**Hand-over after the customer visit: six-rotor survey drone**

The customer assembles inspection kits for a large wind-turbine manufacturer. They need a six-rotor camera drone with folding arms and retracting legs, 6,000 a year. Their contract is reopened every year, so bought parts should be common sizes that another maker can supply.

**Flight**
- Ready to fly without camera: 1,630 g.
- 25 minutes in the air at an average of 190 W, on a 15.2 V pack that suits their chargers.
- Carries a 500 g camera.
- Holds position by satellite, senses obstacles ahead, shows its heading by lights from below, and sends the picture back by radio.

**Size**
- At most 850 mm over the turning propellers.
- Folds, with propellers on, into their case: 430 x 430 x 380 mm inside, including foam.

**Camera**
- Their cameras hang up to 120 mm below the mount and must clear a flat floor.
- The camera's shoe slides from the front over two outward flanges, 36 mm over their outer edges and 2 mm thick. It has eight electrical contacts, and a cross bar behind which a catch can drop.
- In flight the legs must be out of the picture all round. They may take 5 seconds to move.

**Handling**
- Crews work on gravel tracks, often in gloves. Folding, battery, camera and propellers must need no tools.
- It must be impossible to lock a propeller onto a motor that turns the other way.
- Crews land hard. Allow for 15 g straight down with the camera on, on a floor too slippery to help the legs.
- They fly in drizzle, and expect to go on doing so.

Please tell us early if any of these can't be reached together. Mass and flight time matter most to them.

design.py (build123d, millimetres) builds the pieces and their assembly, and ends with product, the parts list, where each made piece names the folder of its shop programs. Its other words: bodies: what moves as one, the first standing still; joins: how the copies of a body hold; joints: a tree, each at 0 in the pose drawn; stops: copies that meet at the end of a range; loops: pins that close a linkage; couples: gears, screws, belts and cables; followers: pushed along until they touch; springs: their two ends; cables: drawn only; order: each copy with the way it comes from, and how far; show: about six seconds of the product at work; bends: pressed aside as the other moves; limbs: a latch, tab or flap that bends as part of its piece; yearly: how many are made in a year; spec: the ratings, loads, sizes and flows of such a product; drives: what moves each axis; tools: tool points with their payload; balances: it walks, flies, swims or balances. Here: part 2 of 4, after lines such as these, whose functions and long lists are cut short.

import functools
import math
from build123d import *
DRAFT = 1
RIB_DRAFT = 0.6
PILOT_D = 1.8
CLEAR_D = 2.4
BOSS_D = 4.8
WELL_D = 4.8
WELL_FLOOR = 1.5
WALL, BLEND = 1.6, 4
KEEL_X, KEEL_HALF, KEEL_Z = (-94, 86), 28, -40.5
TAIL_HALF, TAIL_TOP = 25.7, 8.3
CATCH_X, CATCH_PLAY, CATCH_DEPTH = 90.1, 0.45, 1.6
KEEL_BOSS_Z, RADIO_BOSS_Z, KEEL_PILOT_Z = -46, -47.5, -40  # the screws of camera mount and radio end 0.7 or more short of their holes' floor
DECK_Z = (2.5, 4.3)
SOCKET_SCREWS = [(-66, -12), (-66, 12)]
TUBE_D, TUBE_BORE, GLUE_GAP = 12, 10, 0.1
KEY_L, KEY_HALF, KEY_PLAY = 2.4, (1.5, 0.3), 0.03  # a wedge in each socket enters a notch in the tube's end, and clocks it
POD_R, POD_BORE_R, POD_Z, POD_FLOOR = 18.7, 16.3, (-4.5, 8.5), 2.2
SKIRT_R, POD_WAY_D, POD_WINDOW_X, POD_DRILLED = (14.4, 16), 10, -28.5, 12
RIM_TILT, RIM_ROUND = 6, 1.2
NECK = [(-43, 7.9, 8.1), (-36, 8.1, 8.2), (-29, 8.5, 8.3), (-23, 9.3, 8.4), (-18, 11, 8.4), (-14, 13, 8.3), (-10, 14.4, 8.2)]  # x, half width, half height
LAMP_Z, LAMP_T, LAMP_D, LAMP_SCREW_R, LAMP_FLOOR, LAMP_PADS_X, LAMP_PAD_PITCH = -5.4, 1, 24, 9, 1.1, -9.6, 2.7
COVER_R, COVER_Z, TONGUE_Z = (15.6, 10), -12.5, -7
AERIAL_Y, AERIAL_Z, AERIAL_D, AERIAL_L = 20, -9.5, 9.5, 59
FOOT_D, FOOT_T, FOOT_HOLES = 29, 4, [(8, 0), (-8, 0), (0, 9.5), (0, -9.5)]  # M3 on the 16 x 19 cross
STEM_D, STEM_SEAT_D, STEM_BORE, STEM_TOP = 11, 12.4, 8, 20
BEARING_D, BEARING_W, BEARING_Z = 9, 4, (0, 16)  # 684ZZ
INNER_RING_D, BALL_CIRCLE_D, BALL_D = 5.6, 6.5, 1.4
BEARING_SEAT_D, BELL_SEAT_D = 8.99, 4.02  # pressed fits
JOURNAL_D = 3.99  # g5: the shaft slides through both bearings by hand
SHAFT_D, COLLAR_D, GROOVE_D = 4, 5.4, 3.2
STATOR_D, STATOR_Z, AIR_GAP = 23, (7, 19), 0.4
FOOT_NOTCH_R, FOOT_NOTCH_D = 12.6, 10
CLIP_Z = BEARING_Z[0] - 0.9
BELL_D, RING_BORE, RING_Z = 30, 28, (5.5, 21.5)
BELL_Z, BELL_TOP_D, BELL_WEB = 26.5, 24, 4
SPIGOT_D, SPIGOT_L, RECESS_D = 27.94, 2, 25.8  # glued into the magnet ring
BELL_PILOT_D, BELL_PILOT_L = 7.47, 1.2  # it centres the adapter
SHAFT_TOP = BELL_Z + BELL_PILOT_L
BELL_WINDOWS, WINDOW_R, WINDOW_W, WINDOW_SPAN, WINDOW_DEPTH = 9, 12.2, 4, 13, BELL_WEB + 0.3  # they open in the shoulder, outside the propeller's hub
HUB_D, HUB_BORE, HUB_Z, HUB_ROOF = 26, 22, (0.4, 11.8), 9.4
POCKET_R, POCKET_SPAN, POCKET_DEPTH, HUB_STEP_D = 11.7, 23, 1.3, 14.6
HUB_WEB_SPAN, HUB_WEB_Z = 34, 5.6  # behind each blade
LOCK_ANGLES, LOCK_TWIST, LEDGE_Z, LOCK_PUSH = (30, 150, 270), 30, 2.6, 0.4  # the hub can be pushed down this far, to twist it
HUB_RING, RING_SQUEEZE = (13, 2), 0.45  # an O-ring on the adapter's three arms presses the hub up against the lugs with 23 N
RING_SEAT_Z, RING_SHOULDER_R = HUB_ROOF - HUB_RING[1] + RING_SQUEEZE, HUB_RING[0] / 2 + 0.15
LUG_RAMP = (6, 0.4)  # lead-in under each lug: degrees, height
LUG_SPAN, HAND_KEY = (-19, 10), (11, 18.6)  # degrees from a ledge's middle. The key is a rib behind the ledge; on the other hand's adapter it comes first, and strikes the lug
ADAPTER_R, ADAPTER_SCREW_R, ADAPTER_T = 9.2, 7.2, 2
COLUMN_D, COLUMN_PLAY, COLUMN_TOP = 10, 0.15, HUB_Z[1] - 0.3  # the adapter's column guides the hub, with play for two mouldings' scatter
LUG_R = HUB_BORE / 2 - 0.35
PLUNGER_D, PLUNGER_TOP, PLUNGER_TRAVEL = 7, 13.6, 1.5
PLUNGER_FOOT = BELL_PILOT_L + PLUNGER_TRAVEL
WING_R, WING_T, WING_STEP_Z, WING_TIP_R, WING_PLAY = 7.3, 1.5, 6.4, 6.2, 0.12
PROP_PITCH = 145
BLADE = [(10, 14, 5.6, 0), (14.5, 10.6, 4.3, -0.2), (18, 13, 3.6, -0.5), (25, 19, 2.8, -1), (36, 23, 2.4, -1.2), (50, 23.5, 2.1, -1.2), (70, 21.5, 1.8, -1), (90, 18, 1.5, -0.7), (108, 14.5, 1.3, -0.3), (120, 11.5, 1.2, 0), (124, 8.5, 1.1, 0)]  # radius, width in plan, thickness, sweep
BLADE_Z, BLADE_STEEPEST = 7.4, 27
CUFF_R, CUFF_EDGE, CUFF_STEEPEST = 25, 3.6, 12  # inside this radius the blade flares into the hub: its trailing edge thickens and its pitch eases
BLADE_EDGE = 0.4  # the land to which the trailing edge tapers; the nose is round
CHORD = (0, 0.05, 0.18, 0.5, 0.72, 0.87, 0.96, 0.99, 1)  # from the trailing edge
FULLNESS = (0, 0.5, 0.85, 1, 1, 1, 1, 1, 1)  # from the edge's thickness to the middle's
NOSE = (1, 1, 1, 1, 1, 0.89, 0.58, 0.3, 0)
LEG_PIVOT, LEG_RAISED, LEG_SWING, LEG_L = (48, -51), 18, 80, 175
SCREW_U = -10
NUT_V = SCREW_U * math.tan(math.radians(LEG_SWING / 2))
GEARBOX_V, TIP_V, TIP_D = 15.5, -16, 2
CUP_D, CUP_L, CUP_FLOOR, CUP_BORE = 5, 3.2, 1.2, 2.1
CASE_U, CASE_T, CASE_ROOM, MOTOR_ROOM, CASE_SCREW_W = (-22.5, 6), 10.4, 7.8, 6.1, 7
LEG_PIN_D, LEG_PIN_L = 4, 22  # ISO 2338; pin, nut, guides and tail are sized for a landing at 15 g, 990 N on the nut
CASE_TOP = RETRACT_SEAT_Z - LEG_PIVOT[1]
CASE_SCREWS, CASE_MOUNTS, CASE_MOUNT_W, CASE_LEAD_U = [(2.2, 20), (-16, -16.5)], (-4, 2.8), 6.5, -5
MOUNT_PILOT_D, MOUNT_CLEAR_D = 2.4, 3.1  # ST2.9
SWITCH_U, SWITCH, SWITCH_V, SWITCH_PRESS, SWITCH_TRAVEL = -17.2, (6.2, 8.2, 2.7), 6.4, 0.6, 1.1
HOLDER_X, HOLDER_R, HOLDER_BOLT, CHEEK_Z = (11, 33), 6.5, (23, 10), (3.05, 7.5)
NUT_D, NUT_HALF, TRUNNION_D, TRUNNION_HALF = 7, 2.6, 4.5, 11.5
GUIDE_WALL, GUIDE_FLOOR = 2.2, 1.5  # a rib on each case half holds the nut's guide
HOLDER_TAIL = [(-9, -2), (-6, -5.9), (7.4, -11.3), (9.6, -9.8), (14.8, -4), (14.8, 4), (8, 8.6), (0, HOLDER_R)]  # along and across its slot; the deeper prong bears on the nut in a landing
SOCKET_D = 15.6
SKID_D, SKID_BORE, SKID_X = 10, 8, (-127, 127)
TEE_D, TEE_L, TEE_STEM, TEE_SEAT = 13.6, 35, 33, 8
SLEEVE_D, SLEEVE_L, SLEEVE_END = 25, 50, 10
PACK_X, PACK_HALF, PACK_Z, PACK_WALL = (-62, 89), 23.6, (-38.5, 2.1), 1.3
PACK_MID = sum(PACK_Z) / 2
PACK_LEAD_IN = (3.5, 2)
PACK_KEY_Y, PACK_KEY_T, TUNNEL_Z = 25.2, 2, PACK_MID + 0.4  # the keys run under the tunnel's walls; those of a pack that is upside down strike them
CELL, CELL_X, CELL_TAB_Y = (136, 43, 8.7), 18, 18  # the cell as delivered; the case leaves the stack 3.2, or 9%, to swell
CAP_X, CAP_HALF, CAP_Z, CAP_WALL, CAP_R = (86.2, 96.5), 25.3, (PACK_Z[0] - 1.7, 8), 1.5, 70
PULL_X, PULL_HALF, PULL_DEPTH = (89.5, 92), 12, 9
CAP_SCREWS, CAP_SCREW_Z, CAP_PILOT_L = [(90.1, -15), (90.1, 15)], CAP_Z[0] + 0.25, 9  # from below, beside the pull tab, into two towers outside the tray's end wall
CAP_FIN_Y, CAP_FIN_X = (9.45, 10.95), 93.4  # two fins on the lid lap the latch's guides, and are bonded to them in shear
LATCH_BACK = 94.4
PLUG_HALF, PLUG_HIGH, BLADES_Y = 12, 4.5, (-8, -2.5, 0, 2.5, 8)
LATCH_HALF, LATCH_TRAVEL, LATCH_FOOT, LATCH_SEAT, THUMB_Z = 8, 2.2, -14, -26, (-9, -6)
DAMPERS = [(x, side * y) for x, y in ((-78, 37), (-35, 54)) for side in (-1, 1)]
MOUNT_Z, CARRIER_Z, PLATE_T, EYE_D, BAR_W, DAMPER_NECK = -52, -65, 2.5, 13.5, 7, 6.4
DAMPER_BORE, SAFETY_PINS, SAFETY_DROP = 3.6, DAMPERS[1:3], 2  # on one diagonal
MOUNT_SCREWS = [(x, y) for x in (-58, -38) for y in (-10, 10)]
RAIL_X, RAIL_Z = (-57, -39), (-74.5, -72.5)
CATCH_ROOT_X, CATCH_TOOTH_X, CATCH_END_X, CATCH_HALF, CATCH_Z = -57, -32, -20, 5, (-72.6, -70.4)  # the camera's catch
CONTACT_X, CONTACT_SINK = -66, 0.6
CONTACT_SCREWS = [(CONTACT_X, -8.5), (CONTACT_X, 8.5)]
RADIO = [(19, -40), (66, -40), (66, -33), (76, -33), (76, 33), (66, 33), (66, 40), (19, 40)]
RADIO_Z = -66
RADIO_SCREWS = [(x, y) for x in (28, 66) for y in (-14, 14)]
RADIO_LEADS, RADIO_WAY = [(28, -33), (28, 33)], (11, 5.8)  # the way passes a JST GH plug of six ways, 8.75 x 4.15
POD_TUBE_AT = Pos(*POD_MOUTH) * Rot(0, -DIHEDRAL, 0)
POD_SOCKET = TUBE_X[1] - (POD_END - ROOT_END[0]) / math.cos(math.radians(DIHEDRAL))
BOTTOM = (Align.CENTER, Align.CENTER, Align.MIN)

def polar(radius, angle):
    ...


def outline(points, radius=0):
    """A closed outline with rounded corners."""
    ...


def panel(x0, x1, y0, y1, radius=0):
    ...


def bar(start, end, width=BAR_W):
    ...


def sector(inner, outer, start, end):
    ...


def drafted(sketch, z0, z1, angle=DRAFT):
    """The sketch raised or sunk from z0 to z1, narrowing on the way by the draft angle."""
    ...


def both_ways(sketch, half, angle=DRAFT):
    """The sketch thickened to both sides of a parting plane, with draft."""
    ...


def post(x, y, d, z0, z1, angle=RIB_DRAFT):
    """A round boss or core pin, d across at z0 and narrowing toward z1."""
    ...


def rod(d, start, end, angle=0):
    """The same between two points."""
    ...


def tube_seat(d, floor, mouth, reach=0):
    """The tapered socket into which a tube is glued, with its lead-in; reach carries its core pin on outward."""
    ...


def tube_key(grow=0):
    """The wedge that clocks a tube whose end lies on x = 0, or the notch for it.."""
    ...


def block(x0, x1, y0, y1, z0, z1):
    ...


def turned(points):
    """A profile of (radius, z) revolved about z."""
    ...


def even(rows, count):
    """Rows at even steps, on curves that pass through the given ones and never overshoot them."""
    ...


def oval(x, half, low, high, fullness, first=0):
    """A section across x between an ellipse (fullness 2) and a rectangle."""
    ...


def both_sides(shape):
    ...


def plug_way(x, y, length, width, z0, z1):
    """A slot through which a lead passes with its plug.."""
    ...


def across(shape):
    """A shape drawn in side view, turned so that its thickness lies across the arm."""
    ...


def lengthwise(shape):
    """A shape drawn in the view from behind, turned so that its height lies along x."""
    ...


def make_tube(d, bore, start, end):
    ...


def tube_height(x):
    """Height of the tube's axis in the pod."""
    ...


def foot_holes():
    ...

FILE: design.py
@functools.cache
def pod_outside():
    """The motor pod; its origin is the motor's foot."""
    widest, rim = tube_height(NECK[-1][0]), Plane(Pos(0, 0, POD_Z[1]) * Rot(0, RIM_TILT, 0))
    with BuildPart() as pod:
        with BuildSketch(Plane.XZ):
            with BuildLine():
                Polyline((POD_R, widest), (POD_R - 0.3, POD_Z[1] + 3), (0, POD_Z[1] + 3), (0, POD_Z[0]), (SKIRT_R[1], POD_Z[0]))
                TangentArc((POD_R, widest), (SKIRT_R[1], POD_Z[0]), tangent=(-0.04, -1))
            make_face()
        revolve(axis=Axis.Z)
        split(bisect_by=rim, keep=Keep.BOTTOM)
        fillet(pod.faces().sort_by(Axis.Z)[-1].edges(), RIM_ROUND)
        add(Solid.make_loft([oval(x, half, tube_height(x) - high, tube_height(x) + high, 2.4, 90) for x, half, high in NECK]).split(rim, Keep.BOTTOM))
        split(bisect_by=Plane(POD_TUBE_AT * Rot(0, 90, 0)))
        add(post(0, 0, 2 * POD_BORE_R + 0.4, POD_Z[1] + 3, 0, DRAFT), mode=Mode.SUBTRACT)
        add(post(0, 0, 2 * SKIRT_R[1] - 0.2, POD_Z[0] - 4, POD_Z[0], DRAFT), mode=Mode.SUBTRACT)  # seat of the lamp's cover
        add(post(0, 0, 2 * SKIRT_R[0], POD_Z[0], -POD_FLOOR, DRAFT), mode=Mode.SUBTRACT)
        for y in (-LAMP_SCREW_R, LAMP_SCREW_R):
            add(post(0, y, BOSS_D - 0.4, -POD_FLOOR, LAMP_Z + LAMP_T))
            add(post(0, y, PILOT_D, LAMP_Z + LAMP_T, 1, 0.5), mode=Mode.SUBTRACT)
        with Locations(*foot_holes()):
            Cylinder(1.7, 8, mode=Mode.SUBTRACT)
        Cylinder(4.5, 8, mode=Mode.SUBTRACT)
        add(drafted(panel(-13.7, -8.5, -3.8, 4.5, 1), -4, 1, 0), mode=Mode.SUBTRACT)  # way of the lamp's and aerial's leads
    return pod.part


def pod_socket():
    """The tube's socket.."""
    return POD_TUBE_AT * (rod(TUBE_D + GLUE_GAP, (0, 0, 0), (POD_DRILLED, 0, 0)) + rod(TUBE_D + 1, (0, 0, 0), (0.45, 0, 0), 45))


def pod_window():
    """The neck is open from below where the tube ends and the leads go on to the motor.."""
    with BuildPart() as window:
        for d, length in ((TUBE_D + GLUE_GAP, POD_SOCKET), (POD_WAY_D, POD_SOCKET + 8)):
            with BuildSketch(mode=Mode.PRIVATE) as arch:
                Circle(d / 2)
                add(outline([(-d / 2, 0), (-d / 2 - 0.3, -16), (d / 2 + 0.3, -16), (d / 2, 0)]))
            add(POD_TUBE_AT * lengthwise(drafted(arch.sketch, 0, length, 0)))
        add([block(-60, POD_WINDOW_X, -10, 10, -30, 20), POD_TUBE_AT * Pos(POD_SOCKET, 0, 0) * Rot(0, 0, 180) * tube_key()], mode=Mode.SUBTRACT)
    return window.part


def make_motor_pod():
    with BuildPart() as pod:
        add(pod_outside())
        add([pod_socket(), pod_window()], mode=Mode.SUBTRACT)
    return pod.part


def cover_room():
    with BuildPart() as room:
        add(turned([(0, COVER_Z + 1.3), (COVER_R[1] - 0.7, COVER_Z + 1.3), (COVER_R[0] - 1.9, POD_Z[0] - 0.9), (COVER_R[0] - 1.9, POD_Z[0] + 1), (0, POD_Z[0] + 1)]))
        for y in (-LAMP_SCREW_R, LAMP_SCREW_R):
            add(post(0, y, WELL_D + 2.4, COVER_Z, LAMP_Z, DRAFT), mode=Mode.SUBTRACT)
            add(post(0, y, CLEAR_D, LAMP_Z, LAMP_Z - 4, 0))
    return room.part


def cover_tongue():
    """It closes the window under the pod's neck.."""
    with BuildPart() as tongue:
        add([drafted(panel(POD_WINDOW_X + 0.3, -21, -5.8, 5.8, 1), TONGUE_Z, TONGUE_Z - 1.4, 0), drafted(panel(-22, -11, -4.8, 4.8), TONGUE_Z, TONGUE_Z - 1.4, 0),
             drafted(panel(-15.8, -12, -4.8, 4.8), TONGUE_Z, POD_Z[0], 0)])
    return tongue.part


def aerial_notch():
    """The way of the aerial's lead.."""
    return drafted(bar((-7.5, 10), (0, AERIAL_Y), 2), POD_Z[0] - 1.6, POD_Z[0], 0)


def make_lamp_cover(aerial=False):
    """The smoked cover under a pod; on the side arms it also carries an aerial."""
    with BuildPart() as cover:
        add(turned([(0, COVER_Z), (COVER_R[1], COVER_Z), (COVER_R[0], POD_Z[0] - 1), (COVER_R[0], POD_Z[0]), (0, POD_Z[0])]))
        fillet(cover.edges().filter_by(GeomType.CIRCLE).sort_by(Axis.Z)[0], 2)
        add(cover_tongue())
        if aerial:
            add(drafted(outline([(-7, 10), (7, 10), (4.5, AERIAL_Y + 5.3), (-4.5, AERIAL_Y + 5.3)], 3.5), POD_Z[0], AERIAL_Z, 2))
        add(cover_room(), mode=Mode.SUBTRACT)
        for y in (-LAMP_SCREW_R, LAMP_SCREW_R):
            add(post(0, y, WELL_D + 0.1, COVER_Z, LAMP_Z - LAMP_FLOOR, DRAFT), mode=Mode.SUBTRACT)
        if aerial:
            add([post(0, AERIAL_Y, 6.25, POD_Z[0], COVER_Z), aerial_notch()], mode=Mode.SUBTRACT)
    return cover.part


def make_aerial():
    with BuildPart() as aerial:
        add(turned([(0, 5), (2.7, 5), (3, 4.7), (3, 0), (AERIAL_D / 2, 0), (AERIAL_D / 2, -AERIAL_L), (0, -AERIAL_L)]))
        fillet(aerial.edges().filter_by(GeomType.CIRCLE).sort_by(Axis.Z)[0], 3.5)
    return aerial.part


# ---------------------------------------------------------------- propeller and lock
def blade_rows():
    """Radius, then y and z of the trailing and the leading edge, then the thickness in the middle and at the trailing edge."""
    rows = []
    for r, width, thick, sweep in even(BLADE, 44):
        cuff = max(0, (CUFF_R - r) / (CUFF_R - BLADE[0][0])) ** 2
        slope = min(PROP_PITCH / (2 * math.pi * r), math.tan(math.radians(BLADE_STEEPEST + cuff * (CUFF_STEEPEST - BLADE_STEEPEST))))
        edge = BLADE_EDGE + cuff * (CUFF_EDGE - BLADE_EDGE)
        rows.append((r, sweep - width / 2, BLADE_Z + (sweep - width / 2) * slope, sweep + width / 2, BLADE_Z + (sweep + width / 2) * slope, thick, edge))
    return rows


def camber_line(r, y0, z0, y1, z1, *_, places=CHORD):
    return [Vector(r, y0 + f * (y1 - y0), z0 + f * (z1 - z0) + 0.16 * f * (1 - f) * (y1 - y0)) for f in places]


@functools.cache
def blade():
    sections, steps = [], [*(1 - math.sqrt(1 - f) for f in CHORD), *(1 + math.sqrt(1 - f) for f in CHORD[-2::-1])]
    for row in blade_rows():
        thick, edge = row[5:]
        half = [Vector(0, 0, edge + (thick - edge) * f) * nose / 2 for f, nose in zip(FULLNESS, NOSE)]
        upper, lower = ([p + way * h for p, h in zip(camber_line(*row), half)] for way in (1, -1))
        sections.append(Wire([Edge.make_spline(upper + lower[-2::-1], parameters=steps), Edge.make_line(lower[0], upper[0])]))
    return Solid.make_loft(sections)


def ledge_windows():
    """The three pockets of the hub that reach down to the bayonet's ledges."""
    return [drafted(sector(ADAPTER_R + 0.2, HUB_BORE / 2 + 0.15, a - 12, a + 12), HUB_Z[1] + 1, LEDGE_Z, RIB_DRAFT) for a in LOCK_ANGLES]


def make_propeller(hand=1):
    """hand 1 turns anticlockwise, seen from above."""
    r, bore, clear = HUB_D / 2, HUB_BORE / 2, ADAPTER_R + 0.4
    with BuildPart() as prop:
        add(turned([(0, HUB_Z[0]), (r - 0.1, HUB_Z[0]), (r, BLADE_Z), (r - 0.1, HUB_Z[1] - 1), (r - 0.6, HUB_Z[1] - 0.5), (ADAPTER_R - 1, HUB_Z[1]), (0, HUB_Z[1])]))
        add([blade(), Rot(0, 0, 180) * blade()])
        add(post(0, 0, HUB_BORE, HUB_Z[0], HUB_ROOF), mode=Mode.SUBTRACT)
        add([drafted(sector(clear - 0.2, bore + 0.6, a - HUB_WEB_SPAN / 2, a + HUB_WEB_SPAN / 2), HUB_ROOF + 0.2, HUB_WEB_Z) for a in (0, 180)])
        add([drafted(sector(clear - 0.1, bore + 0.5, a + HAND_KEY[0], a + HAND_KEY[1]), HUB_ROOF + 0.3, HUB_Z[0], 0.5) for a in LOCK_ANGLES])
        add([post(0, 0, COLUMN_D + COLUMN_PLAY, HUB_ROOF, HUB_Z[1], 0), post(0, 0, COLUMN_D + 0.7, HUB_ROOF, HUB_ROOF + 0.5, 45), post(0, 0, HUB_STEP_D, HUB_Z[1], HUB_Z[1] - 0.3, 20)], mode=Mode.SUBTRACT)
        for a in range(0, 360, 30):
            if a % 180:
                add(drafted(sector(ADAPTER_R + 0.4, POCKET_R, a - POCKET_SPAN / 2, a + POCKET_SPAN / 2), HUB_Z[1], HUB_Z[1] - POCKET_DEPTH), mode=Mode.SUBTRACT)
        add(ledge_windows(), mode=Mode.SUBTRACT)
        for a in LOCK_ANGLES:  # ledges, and the notches that the button's wings lock
            add(drafted(sector(clear, bore + 0.5, a - 10, a + 13.5), LEDGE_Z, HUB_Z[0]))
            add(Rot(0, 0, a) * block(4, WING_TIP_R + 0.4, -WING_T / 2 - WING_PLAY, WING_T / 2 + WING_PLAY, HUB_ROOF, HUB_ROOF + 1.2), mode=Mode.SUBTRACT)
        if hand < 0:
            mirror(about=Plane.YZ, mode=Mode.REPLACE)
    return prop.part


def adapter_screws():
    return [polar(ADAPTER_SCREW_R, a + 60) for a in LOCK_ANGLES]


def make_prop_adapter(hand=1):
    """Three arms carry the O-ring, three lugs hold the hub's ledges down against it, and a leg behind each drives them. The three radial drive faces all bear only when the hub is central, so the torque centres it.."""
    start, end = LUG_SPAN
    ramp = outline([(-LUG_R * math.radians(LUG_RAMP[0]), LEDGE_Z), (0, LEDGE_Z), (0, LEDGE_Z + LUG_RAMP[1])])
    with BuildPart() as adapter:
        Cylinder(ADAPTER_R, ADAPTER_T, align=BOTTOM)
        add(turned([(0, 0), (COLUMN_D / 2 + 0.1, 0), (COLUMN_D / 2, HUB_ROOF - LOCK_PUSH), (COLUMN_D / 2, COLUMN_TOP - 0.3), (COLUMN_D / 2 - 0.2, COLUMN_TOP), (0, COLUMN_TOP)]))
        for a in LOCK_ANGLES:
            add(Rot(0, 0, a) * drafted(panel(3, ADAPTER_R - 0.4, -2.4, 2.4), 0, HUB_ROOF - LOCK_PUSH, RIB_DRAFT))
            add(drafted(sector(ADAPTER_R - 1.2, LUG_R, a + start, a + end), LEDGE_Z, LEDGE_Z + 2.6, 0) - Rot(0, 0, a + end) * lengthwise(drafted(ramp, ADAPTER_R - 2, LUG_R + 1, 0)))
            add(drafted(sector(ADAPTER_R - 1.2, ADAPTER_R, a + start, a + end), 0, LEDGE_Z + 1, 0))
            add(drafted(sector(ADAPTER_R - 1.2, LUG_R, a + start, a - 10.3), 0, LEDGE_Z, 0))
        add(Pos(0, 0, RING_SEAT_Z) * make_ring(2 * RING_SHOULDER_R, HUB_D, HUB_RING[1]), mode=Mode.SUBTRACT)
        add([post(0, 0, BELL_PILOT_D + 0.03, 0, BELL_PILOT_L, 0), post(0, 0, BELL_PILOT_D + 0.03, BELL_PILOT_L, HUB_Z[1])], mode=Mode.SUBTRACT)
        for a in LOCK_ANGLES:
            add(Rot(0, 0, a) * drafted(panel(2, WING_R + 0.4, -WING_T / 2 - 0.3, WING_T / 2 + 0.3), 0, WING_STEP_Z, RIB_DRAFT), mode=Mode.SUBTRACT)
            add([Rot(0, 0, a) * block(2, r, -WING_T / 2 - WING_PLAY, WING_T / 2 + WING_PLAY, z, HUB_Z[1]) for r, z in ((WING_TIP_R + 0.2, WING_STEP_Z - 0.1), (WING_R, RING_SEAT_Z))], mode=Mode.SUBTRACT)
        for x, y in adapter_screws():
            add(post(x, y, 2.2, 0, ADAPTER_T, 0), mode=Mode.SUBTRACT)
        if hand < 0:
            mirror(about=Plane.YZ, mode=Mode.REPLACE)
    return adapter.part


def make_lock_button():
    r = PLUNGER_D / 2
    with BuildPart() as button:
        add(post(0, 0, PLUNGER_D + 0.2, PLUNGER_FOOT, PLUNGER_TOP))
        fillet(button.edges().filter_by(GeomType.CIRCLE).sort_by(Axis.Z)[-1], 1.6)
        for a in LOCK_ANGLES:  # wings: the long step keeps the button in, the high one locks the hub
            add(Rot(0, 0, a) * drafted(panel(r - 0.6, WING_R, -WING_T / 2, WING_T / 2), PLUNGER_FOOT, WING_STEP_Z, RIB_DRAFT))
            add(Rot(0, 0, a) * block(r - 0.6, WING_TIP_R, 0.04 - WING_T / 2, WING_T / 2 - 0.04, WING_STEP_Z, HUB_ROOF + 0.8))
        add(post(0, 0, 5, PLUNGER_FOOT, PLUNGER_TOP - 1.6), mode=Mode.SUBTRACT)
    return button.part


def make_o_ring(bore, cord):
    with BuildPart() as ring:
        Torus((bore + cord) / 2, cord / 2)
    return ring.part


def make_spring(outer, wire, length):
    with BuildPart() as spring:
        with BuildSketch():
            Circle(outer / 2)
            Circle(outer / 2 - wire, mode=Mode.SUBTRACT)
        extrude(amount=length)
    return spring.part


# ---------------------------------------------------------------- motor
BASE_OUTSIDE = [(FOOT_D / 2 - 0.3, 0), (FOOT_D / 2, 0.3), (FOOT_D / 2, FOOT_T), (STEM_SEAT_D / 2, FOOT_T), (STEM_SEAT_D / 2, STATOR_Z[0]), (STEM_D / 2, STATOR_Z[0]), (STEM_D / 2, STEM_TOP - 0.3), (STEM_D / 2 - 0.3, STEM_TOP)]
BASE_INSIDE = [(BEARING_SEAT_D / 2 + 0.3, STEM_TOP), (BEARING_SEAT_D / 2, STEM_TOP - 0.3), (BEARING_SEAT_D / 2, BEARING_Z[1]), (STEM_BORE / 2, BEARING_Z[1]),
               (STEM_BORE / 2, BEARING_W), (BEARING_SEAT_D / 2, BEARING_W), (BEARING_SEAT_D / 2, 0.3), (BEARING_SEAT_D / 2 + 0.3, 0)]
SHAFT_PROFILE = [(JOURNAL_D / 2 - 0.3, CLIP_Z - 1.2), (JOURNAL_D / 2, CLIP_Z - 0.9), (JOURNAL_D / 2, CLIP_Z - 0.05), (GROOVE_D / 2, CLIP_Z - 0.05), (GROOVE_D / 2, CLIP_Z + 0.6), (JOURNAL_D / 2, CLIP_Z + 0.6), (JOURNAL_D / 2, STEM_TOP),
                 (COLLAR_D / 2, STEM_TOP), (COLLAR_D / 2, BELL_Z - BELL_WEB), (BELL_SEAT_D / 2, BELL_Z - BELL_WEB), (BELL_SEAT_D / 2, SHAFT_TOP - 0.3), (BELL_SEAT_D / 2 - 0.3, SHAFT_TOP)]


def make_motor_base():
    """A cross-shaped foot, and the stem that holds both bearings and carries the stator.."""
    with BuildPart() as base:
        add(turned(BASE_OUTSIDE + BASE_INSIDE))
        with PolarLocations(FOOT_NOTCH_R, 4, 45):
            Cylinder(FOOT_NOTCH_D / 2, FOOT_T, align=BOTTOM, mode=Mode.SUBTRACT)
        with Locations(*FOOT_HOLES):
            Cylinder(1.5, FOOT_T, align=BOTTOM, mode=Mode.SUBTRACT)
    return base.part


def make_bell():
    """The rotor's cap, with a spigot for the magnet ring, a pilot for the adapter and windows for cooling air."""
    under, spigot = BELL_Z - BELL_WEB, RING_Z[1] - SPIGOT_L
    with BuildPart() as bell:
        add(turned([(SHAFT_D / 2, under), (RECESS_D / 2, under), (RECESS_D / 2, spigot), (SPIGOT_D / 2 - 0.3, spigot), (SPIGOT_D / 2, spigot + 0.3), (SPIGOT_D / 2, RING_Z[1]),
                    (BELL_D / 2, RING_Z[1]), (BELL_D / 2, under), (BELL_TOP_D / 2, BELL_Z),
                    (BELL_PILOT_D / 2, BELL_Z), (BELL_PILOT_D / 2, SHAFT_TOP - 0.3), (BELL_PILOT_D / 2 - 0.3, SHAFT_TOP), (SHAFT_D / 2, SHAFT_TOP)]))
        with BuildSketch(Plane.XY.offset(BELL_Z)):
            for k in range(BELL_WINDOWS):
                SlotArc(Edge.make_circle(WINDOW_R, start_angle=360 * k / BELL_WINDOWS, end_angle=360 * k / BELL_WINDOWS + WINDOW_SPAN), WINDOW_W)
        extrude(amount=-WINDOW_DEPTH, mode=Mode.SUBTRACT)
        with Locations(*[(x, y, under) for x, y in adapter_screws()]):
            Cylinder(1, BELL_WEB, align=BOTTOM, mode=Mode.SUBTRACT)  # M2
    return bell.part


def make_motor_shaft():
    with BuildPart() as shaft:
        add(turned([(0, SHAFT_PROFILE[0][1]), *SHAFT_PROFILE, (0, SHAFT_TOP)]))
    return shaft.part


def make_stator_core():
    """Twelve laminated teeth.."""
    with BuildPart() as core:
        with BuildSketch(Plane.XY.offset(STATOR_Z[0])):
            Circle(STATOR_D / 2)
            Circle(STATOR_D / 2 - 0.9, mode=Mode.SUBTRACT)
            with PolarLocations(STATOR_D / 2 - 0.5, 12, 15):
                Rectangle(2, 1.4, mode=Mode.SUBTRACT)
            with PolarLocations(8.6, 12):
                Rectangle(4.6, 1.8)
            Circle(6.7)
            Circle(STEM_D / 2 + 0.02, mode=Mode.SUBTRACT)
        extrude(amount=STATOR_Z[1] - STATOR_Z[0])
    return core.part


def make_windings():
    low, high = STATOR_Z
    with BuildPart() as coils:
        with BuildSketch(Plane.YZ.offset(7)):
            with Locations((0, (low + high) / 2)):
                RectangleRounded(3.5, high - low + 4.6, 1.6)
                Rectangle(1.8, high - low, mode=Mode.SUBTRACT)
        coil = extrude(amount=3.3, mode=Mode.PRIVATE)
        add([*[Rot(0, 0, 30 * k) * coil for k in range(12)], turned([(6.6, low - 1.8), (7.6, low - 1.8), (7.6, low - 0.8), (6.6, low - 0.8)])])
    return coils.part


def make_magnet_ring():
    """The steel ring with its fourteen magnets."""
    inner = STATOR_D / 2 + AIR_GAP
    with BuildPart() as ring:
        with BuildSketch(Plane.XY.offset(RING_Z[0])):
            Circle(BELL_D / 2)
            Circle(RING_BORE / 2, mode=Mode.SUBTRACT)
        extrude(amount=RING_Z[1] - RING_Z[0])
        with PolarLocations(inner + 1.1, 14):
            with Locations((0, 0, STATOR_Z[0])):
                Box(2.2, 4.2, STATOR_Z[1] - STATOR_Z[0], align=BOTTOM)
    return ring.part


def make_ring(bore, outside, width):
    with BuildPart() as ring:
        Cylinder(outside / 2, width, align=BOTTOM)
        Cylinder(bore / 2, width, align=BOTTOM, mode=Mode.SUBTRACT)
    return ring.part

def make_outer_ring():
    with BuildPart() as ring:
        add(make_ring(INNER_RING_D + 0.1, BEARING_D, BEARING_W))
        with Locations((0, 0, BEARING_W / 2)):
            Torus(BALL_CIRCLE_D / 2, BALL_D / 2)
    return ring.part


def make_inner_ring():
    with BuildPart() as ring:
        add(make_ring(SHAFT_D, INNER_RING_D, BEARING_W))
        with Locations((0, 0, BEARING_W / 2)):
            Torus(BALL_CIRCLE_D / 2, BALL_D / 2 + 0.03, mode=Mode.SUBTRACT)  # raceway
    return ring.part


def make_e_clip(groove, outside):
    """DIN 6799."""
    with BuildPart() as clip:
        with BuildSketch():
            Circle(outside / 2)
            Circle(groove / 2, mode=Mode.SUBTRACT)
            Polygon((0, -0.42 * groove), (4, -0.625 * groove), (4, 0.625 * groove), (0, 0.42 * groove), align=None, mode=Mode.SUBTRACT)
        extrude(amount=0.6)
    return clip.part


# ---------------------------------------------------------------- standard screws, pins and nuts
@functools.cache
def make_screw(d, length, head_d, head_h, kind):
    """kind: "tapping" has a point and a cross recess, "button" and "cap" a hexagon socket."""
    r, tip = d / 2, (0.8 * d if kind == "tapping" else 0.12 * d)
    crown = {"tapping": [(head_d / 2, 0.58 * head_h), (head_d / 3, head_h)], "button": [(head_d / 2, 0.15 * head_h), (0.45 * head_d, 0.42 * head_h), (0.2 * head_d, head_h)], "cap": [(head_d / 2, 0.9 * head_h), (0.46 * head_d, head_h)]}[kind]
    with BuildPart() as screw:
        add(turned([(0, -length), (0.2 if kind == "tapping" else r - tip, -length), (r, tip - length), (r, 0), (head_d / 2, 0), *crown, (0, head_h)]))
        with BuildSketch(Plane.XY.offset(head_h)):
            if kind == "tapping":
                Rectangle(d, 0.5)
                Rectangle(0.5, d)
            else:
                RegularPolygon(0.36 * d, 6, major_radius=False)
        extrude(amount=-0.55 * head_h, mode=Mode.SUBTRACT)
    return screw.part


def make_tapping_screw(length):
    return make_screw(2.2, length, 4.2, 1.83, "tapping")


def make_lock_nut():
    """ISO 10511, M3."""
    with BuildPart() as nut:
        with BuildSketch():
            RegularPolygon(5.5 / 2, 6, major_radius=False)
        extrude(amount=2.4)
        add(turned([(0, 0), (2.75, 0), (3.2, 0.34), (3.2, 2.06), (2.75, 2.4), (0, 2.4)]), mode=Mode.INTERSECT)
        add(turned([(0, 2.4), (2.6, 2.4), (2.6, 3.4), (2.2, 4), (0, 4)]))
        Cylinder(1.5, 4, align=BOTTOM, mode=Mode.SUBTRACT)
    return nut.part


def make_dowel(d, length):
    with BuildPart() as pin:
        Cylinder(d / 2, length, align=BOTTOM)
        chamfer(pin.edges().filter_by(GeomType.CIRCLE), 0.3)
    return pin.part


# ---------------------------------------------------------------- landing gear
def case_mount_pins(reach=0):
    """Pilot holes in the top of a case half."""
    return [rod(MOUNT_PILOT_D, (u, CASE_TOP - 7.2, CASE_MOUNT_W), (u, CASE_TOP + reach, CASE_MOUNT_W), -0.5) for u in CASE_MOUNTS]


def case_plan():
    inboard, outboard = CASE_U
    with BuildSketch() as plan:
        add(outline([(-19, CASE_TOP), (-19, 14), (inboard, 10.5), (inboard, -14), (-17.5, -20), (-5.5, -20), (-4.5, -8.5), (1, -7), (outboard, -4), (outboard, CASE_TOP)]))
        fillet(plan.vertices().filter_by(lambda v: v.Y < 0), 3)
    return plan.sketch


def guide_plan(grow=0):
    half = TRUNNION_D / 2 + 0.1 + grow
    return panel(SCREW_U - half, SCREW_U + half, NUT_V - half, half - NUT_V, half - 0.1)


def case_pockets(front):
    """All that is sunk into the joint face of a case half."""
    sweep, motor_top = 16.8, GEARBOX_V + 24
    with BuildSketch() as room:
        Circle(sweep)
        add(panel(-20, 20, -14, GEARBOX_V - 1.5), mode=Mode.INTERSECT)
        add(panel(-6.2, 20, -25, GEARBOX_V - 1.5))
    return [drafted(room.sketch, 0, CASE_ROOM, RIB_DRAFT),
            drafted(panel(SCREW_U - 5.15, SCREW_U + 5.15, GEARBOX_V - 0.25, motor_top + 0.15), 0, MOTOR_ROOM, RIB_DRAFT),  # N20 gear motor
            drafted(guide_plan(), CASE_ROOM - 1, TRUNNION_HALF + 0.2, 0),  # guide of the nut; its ends stop the leg
            drafted(panel(-1.9, 4.2, 24.5, CASE_TOP - 8.8, 1.5), 0, CASE_T - 1.6), drafted(panel(-1.7, 4, CASE_TOP - 12, CASE_TOP - 1.6, 1), 0, CASE_MOUNT_W - 2.9),
            drafted(panel(-3.2, -1.2, GEARBOX_V + 0.3, 23, 0.8), 0, CASE_T - 2.5),
            rod(4.4, (SCREW_U, 10, 0), (SCREW_U, GEARBOX_V + 1, 0)),
            rod(CUP_D + 0.1, (SCREW_U, -8, 0), (SCREW_U, TIP_V - CUP_FLOOR, 0)),  # seat of the thrust cup
            drafted(panel(-17.6, -3.5, motor_top, motor_top + 3.6), 0, 4.6, RIB_DRAFT),
            drafted(panel(CASE_LEAD_U - 1.8, CASE_LEAD_U + 1.8, motor_top + 2, CASE_TOP + 1), 0, 2.2, 0),
            drafted(outline([(-17.6, motor_top + 1), (-17.6, 13.9), (-21.4, 10), (-21.4, -8), (-19.8, -8), (-19.8, 9.3), (-16.2, 12.9), (-16.2, motor_top + 1)]), 0, 2.2, 0),  # way of the switches' leads
            *[drafted(panel(SWITCH_U - SWITCH[0] / 2 - 0.1, SWITCH_U + SWITCH[0] / 2, v - SWITCH[1] / 2 - 0.1, v + SWITCH[1] / 2 + 0.1), 0, SWITCH[2] / 2, 0) for v in (-SWITCH_V, SWITCH_V)],
            drafted(panel(SWITCH_U + 2, SCREW_U, -SWITCH_V - 3.6, SWITCH_V + 3.6), 0, SWITCH[2] / 2, 0),  # blunts the switches' ledges
            post(0, 0, LEG_PIN_D + 0.05, 0, LEG_PIN_L / 2 + 0.2, 0),
            *[post(u, v, CLEAR_D, 0, CASE_SCREW_W, 0) if front else post(u, v, PILOT_D + 0.1, 0, CASE_SCREW_W) for u, v in CASE_SCREWS]]


def make_retract_case(front=True):
    """Half of a retract's case: x outboard, y up, the joint face on z = 0. The front half has the screws' heads.."""
    hollows = [outline([(-21, -12.6), (-14.3, -12.6), (-18, -5), (-18, 5), (-16, 9.8), (-12.4, 13.9), (-17.2, 13.9), (-21, 10)], 0.5), panel(-17.2, -7.4, CASE_TOP - 6.6, CASE_TOP - 1.8, 1)]
    shallow = [drafted(panel(-17.2, -5, GEARBOX_V + 0.2, CASE_TOP - 8.4, 1), CASE_T, MOTOR_ROOM + 1.6), drafted(outline([(-12.3, -18.4), (-7.6, -18.4), (-7.6, -16), (-12.3, -13.4)], 0.5), CASE_T, CUP_D / 2 + 2),
               drafted(panel(-2.6, 1.4, CASE_TOP - 7.2, CASE_TOP - 1.6, 1), CASE_T, CASE_MOUNT_W + 2.5)]
    with BuildPart() as case:
        add([drafted(case_plan(), 0, CASE_T, RIB_DRAFT), post(0, 0, LEG_PIN_D + 5, CASE_T, LEG_PIN_L / 2 + 1.4, 10), drafted(guide_plan(GUIDE_WALL), CASE_T, TRUNNION_HALF + 0.2 + GUIDE_FLOOR, 3)])
        add([*case_pockets(front), *case_mount_pins(), *shallow, *[drafted(hollow, CASE_T, 3.4) for hollow in hollows]], mode=Mode.SUBTRACT)
        add([post(u, v, WELL_D - 0.1, CASE_T, CASE_SCREW_W) for u, v in CASE_SCREWS], mode=Mode.SUBTRACT)
        if not front:
            mirror(about=Plane.XY, mode=Mode.REPLACE)
    return case.part


def holder_cores(reach=0):
    """The strut's socket, and the gap between the cheeks."""
    return (rod(TUBE_D + 2 * GLUE_GAP, (HOLDER_X[1] + reach, 0, 0), (HOLDER_X[0] + 2, 0, 0)) + rod(TUBE_D + 1, (HOLDER_X[1], 0, 0), (HOLDER_X[1] - 0.4, 0, 0), 45),
            Plane.YZ.location * drafted(panel(-16, 16, -CHEEK_Z[0], CHEEK_Z[0]), -18, HOLDER_X[0] - 1.5, 0))


def make_leg_holder():
    """A milled clevis on the pivot, x along the strut."""
    tail, slot = 180 + LEG_SWING / 2 - LEG_RAISED, TRUNNION_D / 2 + 0.08
    with BuildPart() as holder:
        with BuildSketch(mode=Mode.PRIVATE) as side:
            Circle(HOLDER_R)
            add(outline([(0, -HOLDER_R), (HOLDER_X[0] + 1.5, -HOLDER_R), (HOLDER_X[0] + 7, -2), (HOLDER_X[0] + 7, 2), (HOLDER_X[0] + 1.5, HOLDER_R), (0, HOLDER_R)]))
            add(Rot(0, 0, tail) * outline(HOLDER_TAIL, 1))
        add(both_ways(side.sketch, CHEEK_Z[1], 0))
        add([rod(SOCKET_D, (HOLDER_X[0], 0, 0), (HOLDER_X[1], 0, 0)), *[post(HOLDER_BOLT[0], 0, 7.4, 0, way * HOLDER_BOLT[1], 0) for way in (-1, 1)]])
        add([Rot(0, 0, tail) * drafted(panel(-SCREW_U - slot - 0.1, 20, -slot, slot, TRUNNION_D / 2), -9, 9, 0), post(0, 0, LEG_PIN_D + 0.1, -9, 9, 0),
             post(HOLDER_BOLT[0], 0, 3.2, -HOLDER_BOLT[1], HOLDER_BOLT[1], 0), *holder_cores()], mode=Mode.SUBTRACT)
    return holder.part


def make_lead_nut():
    with BuildPart() as nut:
        Cylinder(TRUNNION_D / 2, 2 * TRUNNION_HALF)
        chamfer(nut.edges().filter_by(GeomType.CIRCLE), 0.3)
        Cylinder(NUT_D / 2, 2 * NUT_HALF)
        Cylinder(1.5, 10, rotation=(90, 0, 0), mode=Mode.SUBTRACT)  # M3
    return nut.part


def make_thrust_cup():
    """The lead screw's tip turns in it, and passes the landing load through it into the case.."""
    with BuildPart() as cup:
        add(turned([(0, 0), (CUP_D / 2, 0), (CUP_D / 2, CUP_L - 0.3), (CUP_D / 2 - 0.3, CUP_L), (CUP_BORE / 2, CUP_L), (CUP_BORE / 2, CUP_FLOOR), (0, CUP_FLOOR)]))
    return cup.part


def make_gear_motor():
    """N20 gear motor: the gearbox's front on z = 0, the motor above it."""
    with BuildPart() as motor:
        Box(10, 12, 9, align=BOTTOM)
        with Locations((0, 0, 1.5)):
            Box(12, 8, 6.5, align=BOTTOM, mode=Mode.SUBTRACT)
        with BuildSketch(Plane.XY.offset(9)):
            Circle(6)
            Rectangle(10, 13, mode=Mode.INTERSECT)
        extrude(amount=15)
        add([post(0, 0, 4, 0, -0.8, 0), post(0, 0, 5, 24, 25, 0), *[block(-0.9, 0.9, y - 0.2, y + 0.2, 24, 26.5) for y in (-4, 4)]])
        add(post(0, 0, 3.06, -1, 1.5, 0), mode=Mode.SUBTRACT)
    return motor.part


def make_lead_screw():
    """The gear motor's M3 shaft, with its last gear."""
    tip = TIP_V - GEARBOX_V
    with BuildPart() as screw:
        add(turned([(0, tip), (TIP_D / 2 - 0.2, tip), (TIP_D / 2, tip + 0.2), (TIP_D / 2, tip + 2.5), (1.5, tip + 3), (1.5, 1.55), (3.4, 1.55), (3.4, 4), (0, 4)]))
    return screw.part


def make_limit_switch():
    """Its plunger points to +x, off the middle."""
    with BuildPart() as switch:
        Box(*SWITCH)
        with Locations((SWITCH[0] / 2, -NUT_V - SWITCH_V, 0)):
            Box(6, 1.3, 1.3, mode=Mode.SUBTRACT)
    return switch.part


def make_limit_plunger():
    with BuildPart() as plunger:
        with BuildSketch():
            SlotOverall(2.8, 1.2, align=(Align.MAX, Align.CENTER))
        extrude(amount=0.6, both=True)
    return plunger.part


def make_strut():
    with BuildPart() as strut:
        add(make_tube(TUBE_D, TUBE_BORE, HOLDER_X[0] + 2, LEG_L - TEE_SEAT))
        add(post(HOLDER_BOLT[0], 0, 3.1, -TUBE_D, TUBE_D, 0), mode=Mode.SUBTRACT)  # for the holder's bolt
        add(Pos(LEG_L - TEE_SEAT, 0, 0) * Rot(0, 0, 180) * tube_key(KEY_PLAY), mode=Mode.SUBTRACT)
    return strut.part


def tee_cores(reach=0):
    """The strut's socket and the two ends of the skid's bore."""
    key = Pos(-TEE_SEAT, 0, 0) * Rot(-90, 0, 0) * Rot(0, 0, 180) * tube_key()
    return tube_seat(TUBE_D, (-TEE_SEAT, 0, 0), (-TEE_STEM, 0, 0), reach) - key, *[tube_seat(SKID_D, (0, 0, 0), (0, way * TEE_L / 2, 0), reach) for way in (1, -1)]


def make_tee():
    """x along the strut, y along the skid."""
    with BuildPart() as tee:
        for d, start, end in ((TEE_D, (0, -TEE_L / 2, 0), (0, TEE_L / 2, 0)), (SOCKET_D, (-TEE_STEM, 0, 0), (-2, 0, 0))):
            tube = rod(d, start, end)
            add(tube.fillet(0.9, tube.edges().filter_by(GeomType.CIRCLE)))
        with BuildSketch(mode=Mode.PRIVATE) as webs:
            add(panel(-16, -3, -15.5, 15.5))
            with Locations((-16, -17), (-16, 17)):
                Circle(9.6, mode=Mode.SUBTRACT)
        add(both_ways(webs.sketch, 1.5, 0))
        add(list(tee_cores()), mode=Mode.SUBTRACT)
    return tee.part


def make_sleeve():
    """Its closed end lies on z = 0."""
    with BuildPart() as sleeve:
        add(turned([(0, 0), (SLEEVE_D / 2 - 0.45, 0), (SLEEVE_D / 2, SLEEVE_L / 2), (SLEEVE_D / 2 - 0.45, SLEEVE_L), (0, SLEEVE_L)]))
        ends = sleeve.edges().filter_by(GeomType.CIRCLE).sort_by(Axis.Z)
        fillet([ends[0], ends[-1]], 3.5)
        add(post(0, 0, SKID_D - 1, SLEEVE_L, SLEEVE_END, 0), mode=Mode.SUBTRACT)
    return sleeve.part


# ---------------------------------------------------------------- battery
def pack_plan(inset=0):
    return panel(PACK_X[0] + inset, PACK_X[1] - inset, inset - PACK_HALF, PACK_HALF - inset, 3 - inset)


def pack_half(lid, inset=0):
    """The outside of the tray or the lid, or the room in it. Its nose is ramped, to find the tunnel."""
    way, end = (1, PACK_Z[1]) if lid else (-1, PACK_Z[0])
    nose, (run, rise) = PACK_X[0] + 0.3 * inset, PACK_LEAD_IN
    top = end - way * inset
    with BuildPart() as half:
        add(drafted(pack_plan(inset), PACK_MID, top, RIB_DRAFT))
        if not inset:
            fillet(half.faces().sort_by(Axis.Z)[-lid].edges(), 1.2)
        add(across(drafted(outline([(nose, top), (nose + run, top), (nose, top - way * rise)]), -PACK_HALF, PACK_HALF, 0)), mode=Mode.SUBTRACT)
    return half.part


def tower_cores():
    """They hollow the tray's two towers above the screws."""
    return [post(x, y, 2.6, PACK_MID, PACK_Z[0] + CAP_PILOT_L + 1.3) for x, y in CAP_SCREWS]


def make_battery_half(lid=False):
    """Tray or lid of the battery's case. Three tongues locate the lid, and solvent bonds it.."""
    way, end = (1, PACK_Z[1]) if lid else (-1, PACK_Z[0])
    with BuildPart() as case:
        add(pack_half(lid))
        if lid:
            add(both_sides(drafted(panel(PACK_X[1] - 1.2, CAP_FIN_X, *CAP_FIN_Y, 0.5), PACK_MID, end - 1.4, RIB_DRAFT)))
        else:
            add([post(x, y, BOSS_D + 0.4, PACK_MID, end - 0.1) for x, y in CAP_SCREWS])
            add([*tower_cores(), *[post(x, y, PILOT_D, end - 0.1, end + CAP_PILOT_L, 0.5) for x, y in CAP_SCREWS]], mode=Mode.SUBTRACT)
        add(pack_half(lid, PACK_WALL), mode=Mode.SUBTRACT)
        add(drafted(panel(CELL_X - CELL[0] / 2 - 1.6, CELL_X - CELL[0] / 2 - 0.3, -PLUG_HALF, PLUG_HALF), end - way, PACK_MID + way * 3, RIB_DRAFT))  # locates the cells and backs the plug
        if not lid:
            side, tail = PACK_HALF - PACK_WALL - 0.08, PACK_X[1] - PACK_WALL - 0.08
            tongues = [*both_sides(drafted(panel(PACK_X[0] + 4, PACK_X[0] + 10, side - 1.1, side), PACK_MID, PACK_MID + 1.5, 0)), drafted(panel(tail - 1.1, tail, -8, 8), PACK_MID, PACK_MID + 1.5, 0)]
            pads = [*both_sides(drafted(panel(PACK_X[0] + 3.7, PACK_X[0] + 10.3, side - 1.35, side + 0.6), PACK_Z[0] + 1, PACK_MID, RIB_DRAFT)), drafted(panel(tail - 1.35, tail + 0.6, -8.3, 8.3), PACK_Z[0] + 1, PACK_MID, RIB_DRAFT)]
            add(tongues + pads)  # they locate the lid
            key = outline([(PACK_X[0] + 4, PACK_HALF - 0.6), (CAP_X[0] - 1, PACK_HALF - 0.6), (CAP_X[0] - 1, PACK_KEY_Y), (PACK_X[0] + 4, PACK_KEY_Y)], 0.5)
            add(both_sides(drafted(key, PACK_MID, PACK_MID - PACK_KEY_T)))
        add(block(PACK_X[0] - 1, PACK_X[0] + 2, -PLUG_HALF - 0.1, PLUG_HALF + 0.1, PACK_MID - PLUG_HIGH, PACK_MID + PLUG_HIGH), mode=Mode.SUBTRACT)
    return case.part


def make_cell():
    with BuildPart() as cell:
        Box(*CELL, align=BOTTOM)
        fillet(cell.edges().filter_by(Axis.X), 2)
    return cell.part


def make_battery_plug():
    """Two power and three data contacts; its origin is the middle of its face."""
    with BuildPart() as plug:
        add(block(0, 2, -PLUG_HALF, PLUG_HALF, -PLUG_HIGH, PLUG_HIGH))
        add(block(PACK_WALL + 0.2, 10.4, -PLUG_HALF - 2, PLUG_HALF + 2, -PLUG_HIGH - 1.5, PLUG_HIGH + 1.5))
        add([block(0, 7.5, y - 0.45, y + 0.45, -3.1, 3.1) for y in BLADES_Y], mode=Mode.SUBTRACT)
    return plug.part


def make_protection_board():
    """A board with the pack's fuse, shunt, gauge and balancing chip and thermistor."""
    with BuildPart() as board:
        add([block(0, 8.4, -14, 14, 0, 1.2), block(0.7, 7.7, -11, 1.5, 1.2, 7), block(2, 6.4, 4, 10.5, 1.2, 2.4)])
    return board.part


def make_battery_socket():
    high = DECK_Z[0] - PACK_MID
    with BuildPart() as socket:
        add(block(-8, 0, -16, 16, -7, high))
        add([block(0, 7, y - 0.4, y + 0.4, -3, 3) for y in BLADES_Y])
        add([post(x - PACK_X[0], y, PILOT_D, high, high - 9, 0) for x, y in SOCKET_SCREWS], mode=Mode.SUBTRACT)
    return socket.part


def tail_cup(inset):
    """The tail cap's outside, or the room in it."""
    with BuildPart() as cup:
        add(lengthwise(drafted(panel(inset - CAP_HALF, CAP_HALF - inset, CAP_Z[0] + inset, CAP_Z[1] - inset, 4.1 - 2 * inset), CAP_X[0], CAP_X[1] + 1)))
        add(Pos(CAP_X[1] - CAP_R, 0) * Rot(0, 0, 180) * post(0, 0, 2 * (CAP_R - inset), CAP_Z[0] - 1, CAP_Z[1] + 1, 0), mode=Mode.INTERSECT)
        fillet(cup.faces().sort_by(Axis.X)[-1].edges(), 3.4 - 1.6 * inset)
    return cup.part


def cap_screw_holes(reach=0):
    """Two holes in the cap's floor, each with a flat seat for the screw's head.."""
    return [post(x, y, WELL_D, CAP_SCREW_Z, CAP_Z[0] - 1 - reach, -DRAFT) + post(x, y, CLEAR_D, CAP_SCREW_Z, PACK_Z[0], 0) for x, y in CAP_SCREWS]


def make_tail_cap():
    x0, x1 = CAP_X
    low, high = LATCH_FOOT - 4, CAP_Z[1] - 1.3
    lean = (high - low) * math.tan(math.radians(RIB_DRAFT))  # the guides' backs follow the draft of the lid's fins
    with BuildPart() as cap:
        add(tail_cup(0))
        add(lengthwise(drafted(panel(-PULL_HALF, PULL_HALF, CAP_Z[0] - PULL_DEPTH, CAP_Z[0] + 6, 4), *PULL_X, 2)))  # a finger hooks this tab while the thumb holds the latch down
        add(tail_cup(CAP_WALL), mode=Mode.SUBTRACT)
        ribs = [outline([(s * (LATCH_HALF + 0.2), low), (s * (LATCH_HALF + 1.4), low), (s * (LATCH_HALF + 1.4 + lean), high), (s * (LATCH_HALF + 0.2), high)]) for s in (-1, 1)]
        ribs += [panel(s * 3, s * 4.2, LATCH_SEAT, LATCH_FOOT - LATCH_TRAVEL - 1) for s in (-1, 1)] + [panel(-4.2, 4.2, LATCH_SEAT - 1.3, LATCH_SEAT)]
        add([lengthwise(drafted(rib, x1 - 1.2, PACK_X[1], RIB_DRAFT * (k < 4))) for k, rib in enumerate(ribs)])  # guides of the latch and its spring
        add(block(x1 - 2.5, x1 + 1, -LATCH_HALF - 0.2, LATCH_HALF + 0.2, THUMB_Z[0] - LATCH_TRAVEL, THUMB_Z[1]), mode=Mode.SUBTRACT)
        add(block(x0 - 1, CATCH_X, -LATCH_HALF - 0.2, LATCH_HALF + 0.2, CAP_Z[1] - 2, CAP_Z[1] + 1), mode=Mode.SUBTRACT)
        add(cap_screw_holes(), mode=Mode.SUBTRACT)
    return cap.part


def make_battery_latch():
    """A slider with a thumb ledge, and a ramped tooth that catches inside the top shell's tail.."""
    front, back, tooth, arm = PACK_X[1] + 0.15, LATCH_BACK, CATCH_X - CATCH_PLAY, PACK_Z[1] + LATCH_TRAVEL + 0.2
    side = outline([(front, LATCH_FOOT), (back, LATCH_FOOT), (back, THUMB_Z[0]), (CAP_X[1] + 1, THUMB_Z[0]), (CAP_X[1] + 1, THUMB_Z[1]), (back, THUMB_Z[1]), (back, arm - 1), (back - 2, arm + 1.7), (tooth, arm + 1.7),
                    (tooth, TAIL_TOP + CATCH_DEPTH), (tooth - 0.7, TAIL_TOP + CATCH_DEPTH), (tooth - 3.2, TAIL_TOP - 0.5), (tooth - 3.2, arm), (front, arm), (front, 0), (back - 2.6, 0), (back - 2.6, LATCH_FOOT + 2.5), (front, LATCH_FOOT + 2.5)])
    with BuildPart() as latch:
        add(across(both_ways(side, LATCH_HALF, RIB_DRAFT)))
        for end in (-LATCH_HALF, LATCH_HALF):
            add(across(drafted(panel(front + 1.2, back - 1.7, 1.3, arm, 0.6), end, 0, RIB_DRAFT)), mode=Mode.SUBTRACT)
    return latch.part


# ---------------------------------------------------------------- camera mount and radio
def mount_plan():
    """Four eyes for the dampers, on bars round a middle pad."""
    front, rear = DAMPERS[1], DAMPERS[3]
    with BuildSketch() as plan:
        add([bar(front, rear), bar(front, (-60, 11)), bar((rear[0] + 2.5, rear[1]), (rear[0] + 2.5, 0))])
        with Locations(front, rear):
            Circle(EYE_D / 2)
        mirror(about=Plane.XZ)
        add(panel(-72, rear[0] + 6, -15, 15, 3))
        with Locations(*DAMPERS):
            Circle(DAMPER_NECK / 2, mode=Mode.SUBTRACT)
    return plan.sketch


def make_mount_plate():
    with BuildPart() as plate:
        add(drafted(mount_plan(), MOUNT_Z, MOUNT_Z - PLATE_T, 0))
        add([post(x, y, WELL_D + 3, MOUNT_Z, KEEL_BOSS_Z, DRAFT) for x, y in MOUNT_SCREWS])
        add([*[post(x, y, WELL_D + 0.2, MOUNT_Z - PLATE_T, KEEL_BOSS_Z - WELL_FLOOR, DRAFT) for x, y in MOUNT_SCREWS], *[post(x, y, CLEAR_D, KEEL_BOSS_Z, MOUNT_Z, 0) for x, y in MOUNT_SCREWS]], mode=Mode.SUBTRACT)
    return plate.part


def catch_window():
    """The opening in the carrier through which the top of its catch is moulded.."""
    return drafted(panel(CATCH_ROOT_X, DAMPERS[3][0] - 2, -CATCH_HALF - 1.5, CATCH_HALF + 1.5), CARRIER_Z, CATCH_Z[1])


def camera_catch():
    """A tongue under the carrier. The cross bar of the camera's shoe lifts its tooth and passes it."""
    low, high = CATCH_Z
    with BuildPart() as catch:
        with BuildSketch(mode=Mode.PRIVATE) as plan:
            add([panel(CATCH_ROOT_X - 1, CATCH_END_X - 1, -CATCH_HALF, CATCH_HALF), panel(CATCH_END_X - 7, CATCH_END_X, -CATCH_HALF - 2, CATCH_HALF + 2, 2.5)])
        add(drafted(plan.sketch, high, low, 0))
        add(drafted(panel(CATCH_ROOT_X - 3.2, CATCH_ROOT_X, -CATCH_HALF, CATCH_HALF), CARRIER_Z - PLATE_T, low, 0))
        add(across(drafted(outline([(CATCH_TOOTH_X - 5.5, low), (CATCH_TOOTH_X - 1, RAIL_Z[0]), (CATCH_TOOTH_X, RAIL_Z[0]), (CATCH_TOOTH_X, low)]), -CATCH_HALF, CATCH_HALF, 0)))
    return catch.part


def make_camera_carrier():
    """The lower plate, with the rail onto which a camera slides from the front, as far as the stops at its end."""
    under = CARRIER_Z - PLATE_T
    with BuildPart() as plate:
        add(drafted(mount_plan(), CARRIER_Z, under, 0))
        add(catch_window(), mode=Mode.SUBTRACT)
        add(both_sides(drafted(panel(*RAIL_X, 13, 15), under, RAIL_Z[0], RIB_DRAFT) + drafted(outline([(RAIL_X[0] + 1, 14), (RAIL_X[1] - 1, 14), (RAIL_X[1] - 1, 18), (RAIL_X[0] + 4, 18), (RAIL_X[0] + 1, 16)]), *RAIL_Z, 0)))
        add([*both_sides(drafted(panel(RAIL_X[1] - 1.1, RAIL_X[1] + 1, 13, 18.1), under, RAIL_Z[0], RIB_DRAFT)), camera_catch()])
        add([post(x, y, WELL_D, CARRIER_Z, CARRIER_Z - CONTACT_SINK, 0) for x, y in CONTACT_SCREWS], mode=Mode.SUBTRACT)
        add([post(x, y, CLEAR_D, CARRIER_Z, under, 0) for x, y in CONTACT_SCREWS], mode=Mode.SUBTRACT)
        add(drafted(panel(CONTACT_X - 10, CONTACT_X + 2.5, -2.5, 2.5, 2.4), CARRIER_Z, under, 0), mode=Mode.SUBTRACT)  # the contacts' lead is laid in from the front
    return plate.part


def make_camera_contacts():
    """A block of eight spring contacts."""
    with BuildPart() as contacts:
        add(block(-4, 4, -11.5, 11.5, -5.5, 0))
        add([block(-5.2, -4, 2 * k - 7.4, 2 * k - 6.6, -4.5, -2) for k in range(8)])
        add([post(0, y, PILOT_D, 0, -5.5, 0) for x, y in CONTACT_SCREWS], mode=Mode.SUBTRACT)
    return contacts.part


def make_damper():
    """A bored barrel of soft silicone with a neck for each plate; z = 0 is its middle."""
    half = (MOUNT_Z - PLATE_T - CARRIER_Z) / 2
    with BuildPart() as damper:
        with BuildSketch(Plane.XZ):
            with BuildLine():
                rim = [(4.6, half), (DAMPER_NECK / 2, half), (DAMPER_NECK / 2, half + PLATE_T), (5, half + PLATE_T), (5, half + PLATE_T + 0.8), (4.2, half + PLATE_T + 1.5), (DAMPER_BORE / 2, half + PLATE_T + 1.5)]
                Polyline(*rim, *[(r, -z) for r, z in rim[::-1]])
                ThreePointArc((4.6, half), (6.2, 0), (4.6, -half))
            make_face()
        revolve(axis=Axis.Z)
    return damper.part


def make_safety_pin():
    """It hangs in a damper's upper neck and catches the carrier if the damper pulls out."""
    reach = MOUNT_Z - CARRIER_Z + PLATE_T + 3 + SAFETY_DROP
    with BuildPart() as pin:
        add(turned([(0, 1), (3.5, 1), (4, 0), (DAMPER_BORE / 2 + 0.15, 0), (DAMPER_BORE / 2 + 0.15, -4), (1.2, -5), (1.2, -reach - 1.2), (1.5, -reach - 1.2), (0.8, -reach - 2.8), (0, -reach - 2.8)]))
    return pin.part


def radio_plan(inset=0):
    with BuildSketch() as plan:
        add(outline(RADIO, 3))
        if inset:
            offset(amount=-inset)
    return plan.sketch


def make_radio_lid():
    with BuildPart() as lid:
        add(drafted(radio_plan(), KEEL_Z, KEEL_Z - WALL, 0))
        with BuildSketch(Plane.XY.offset(KEEL_Z - WALL)):  # lip
            add(radio_plan(1.6))
            add(radio_plan(2.7), mode=Mode.SUBTRACT)
        extrude(amount=-2)
        add([*[post(x, y, BOSS_D + 0.7, KEEL_Z, RADIO_BOSS_Z, 0) for x, y in RADIO_SCREWS], *[plug_way(x, y, *RADIO_WAY, KEEL_Z, RADIO_BOSS_Z) for x, y in RADIO_LEADS]], mode=Mode.SUBTRACT)
    return lid.part


def radio_room():
    with BuildPart() as room:
        add(drafted(radio_plan(1.5), KEEL_Z - WALL, RADIO_Z + 1.5))
        add([post(x, y, WELL_D + 3, RADIO_Z, RADIO_BOSS_Z - 1.2, DRAFT) for x, y in RADIO_SCREWS], mode=Mode.SUBTRACT)
        add([*[post(x, y, CLEAR_D, RADIO_BOSS_Z - 1.2, RADIO_BOSS_Z - 4, 0) for x, y in RADIO_SCREWS],
             *[drafted(panel(x - 0.9, x + 0.9, -28, 28, 0.8), RADIO_Z + 2, RADIO_Z, 0) for x in range(36, 58, 4)]])  # cooling slots
    return room.part


def make_radio_box():
    with BuildPart() as box:
        add(drafted(radio_plan(), KEEL_Z - WALL, RADIO_Z))
        fillet(box.faces().sort_by(Axis.Z)[0].edges(), 1.5)
        add([radio_room(), *[post(x, y, WELL_D + 0.6, RADIO_Z, RADIO_BOSS_Z - 1.2 - WELL_FLOOR, DRAFT) for x, y in RADIO_SCREWS]], mode=Mode.SUBTRACT)
    return box.part


def make_radio_module():
    """Board, shield and heat sink."""
    with BuildPart() as module:
        add(drafted(panel(23, 71, -27, 27, 2), 0, -1.2, 0))
        add([block(34, 60, -24, 24, -1.2, -5), *[block(x - 0.5, x + 0.5, -24, 24, -5, -12) for x in range(35, 60, 4)]])
        add([post(x, y, CLEAR_D, 0, -2, 0) for x, y in RADIO_SCREWS], mode=Mode.SUBTRACT)
    return module.part
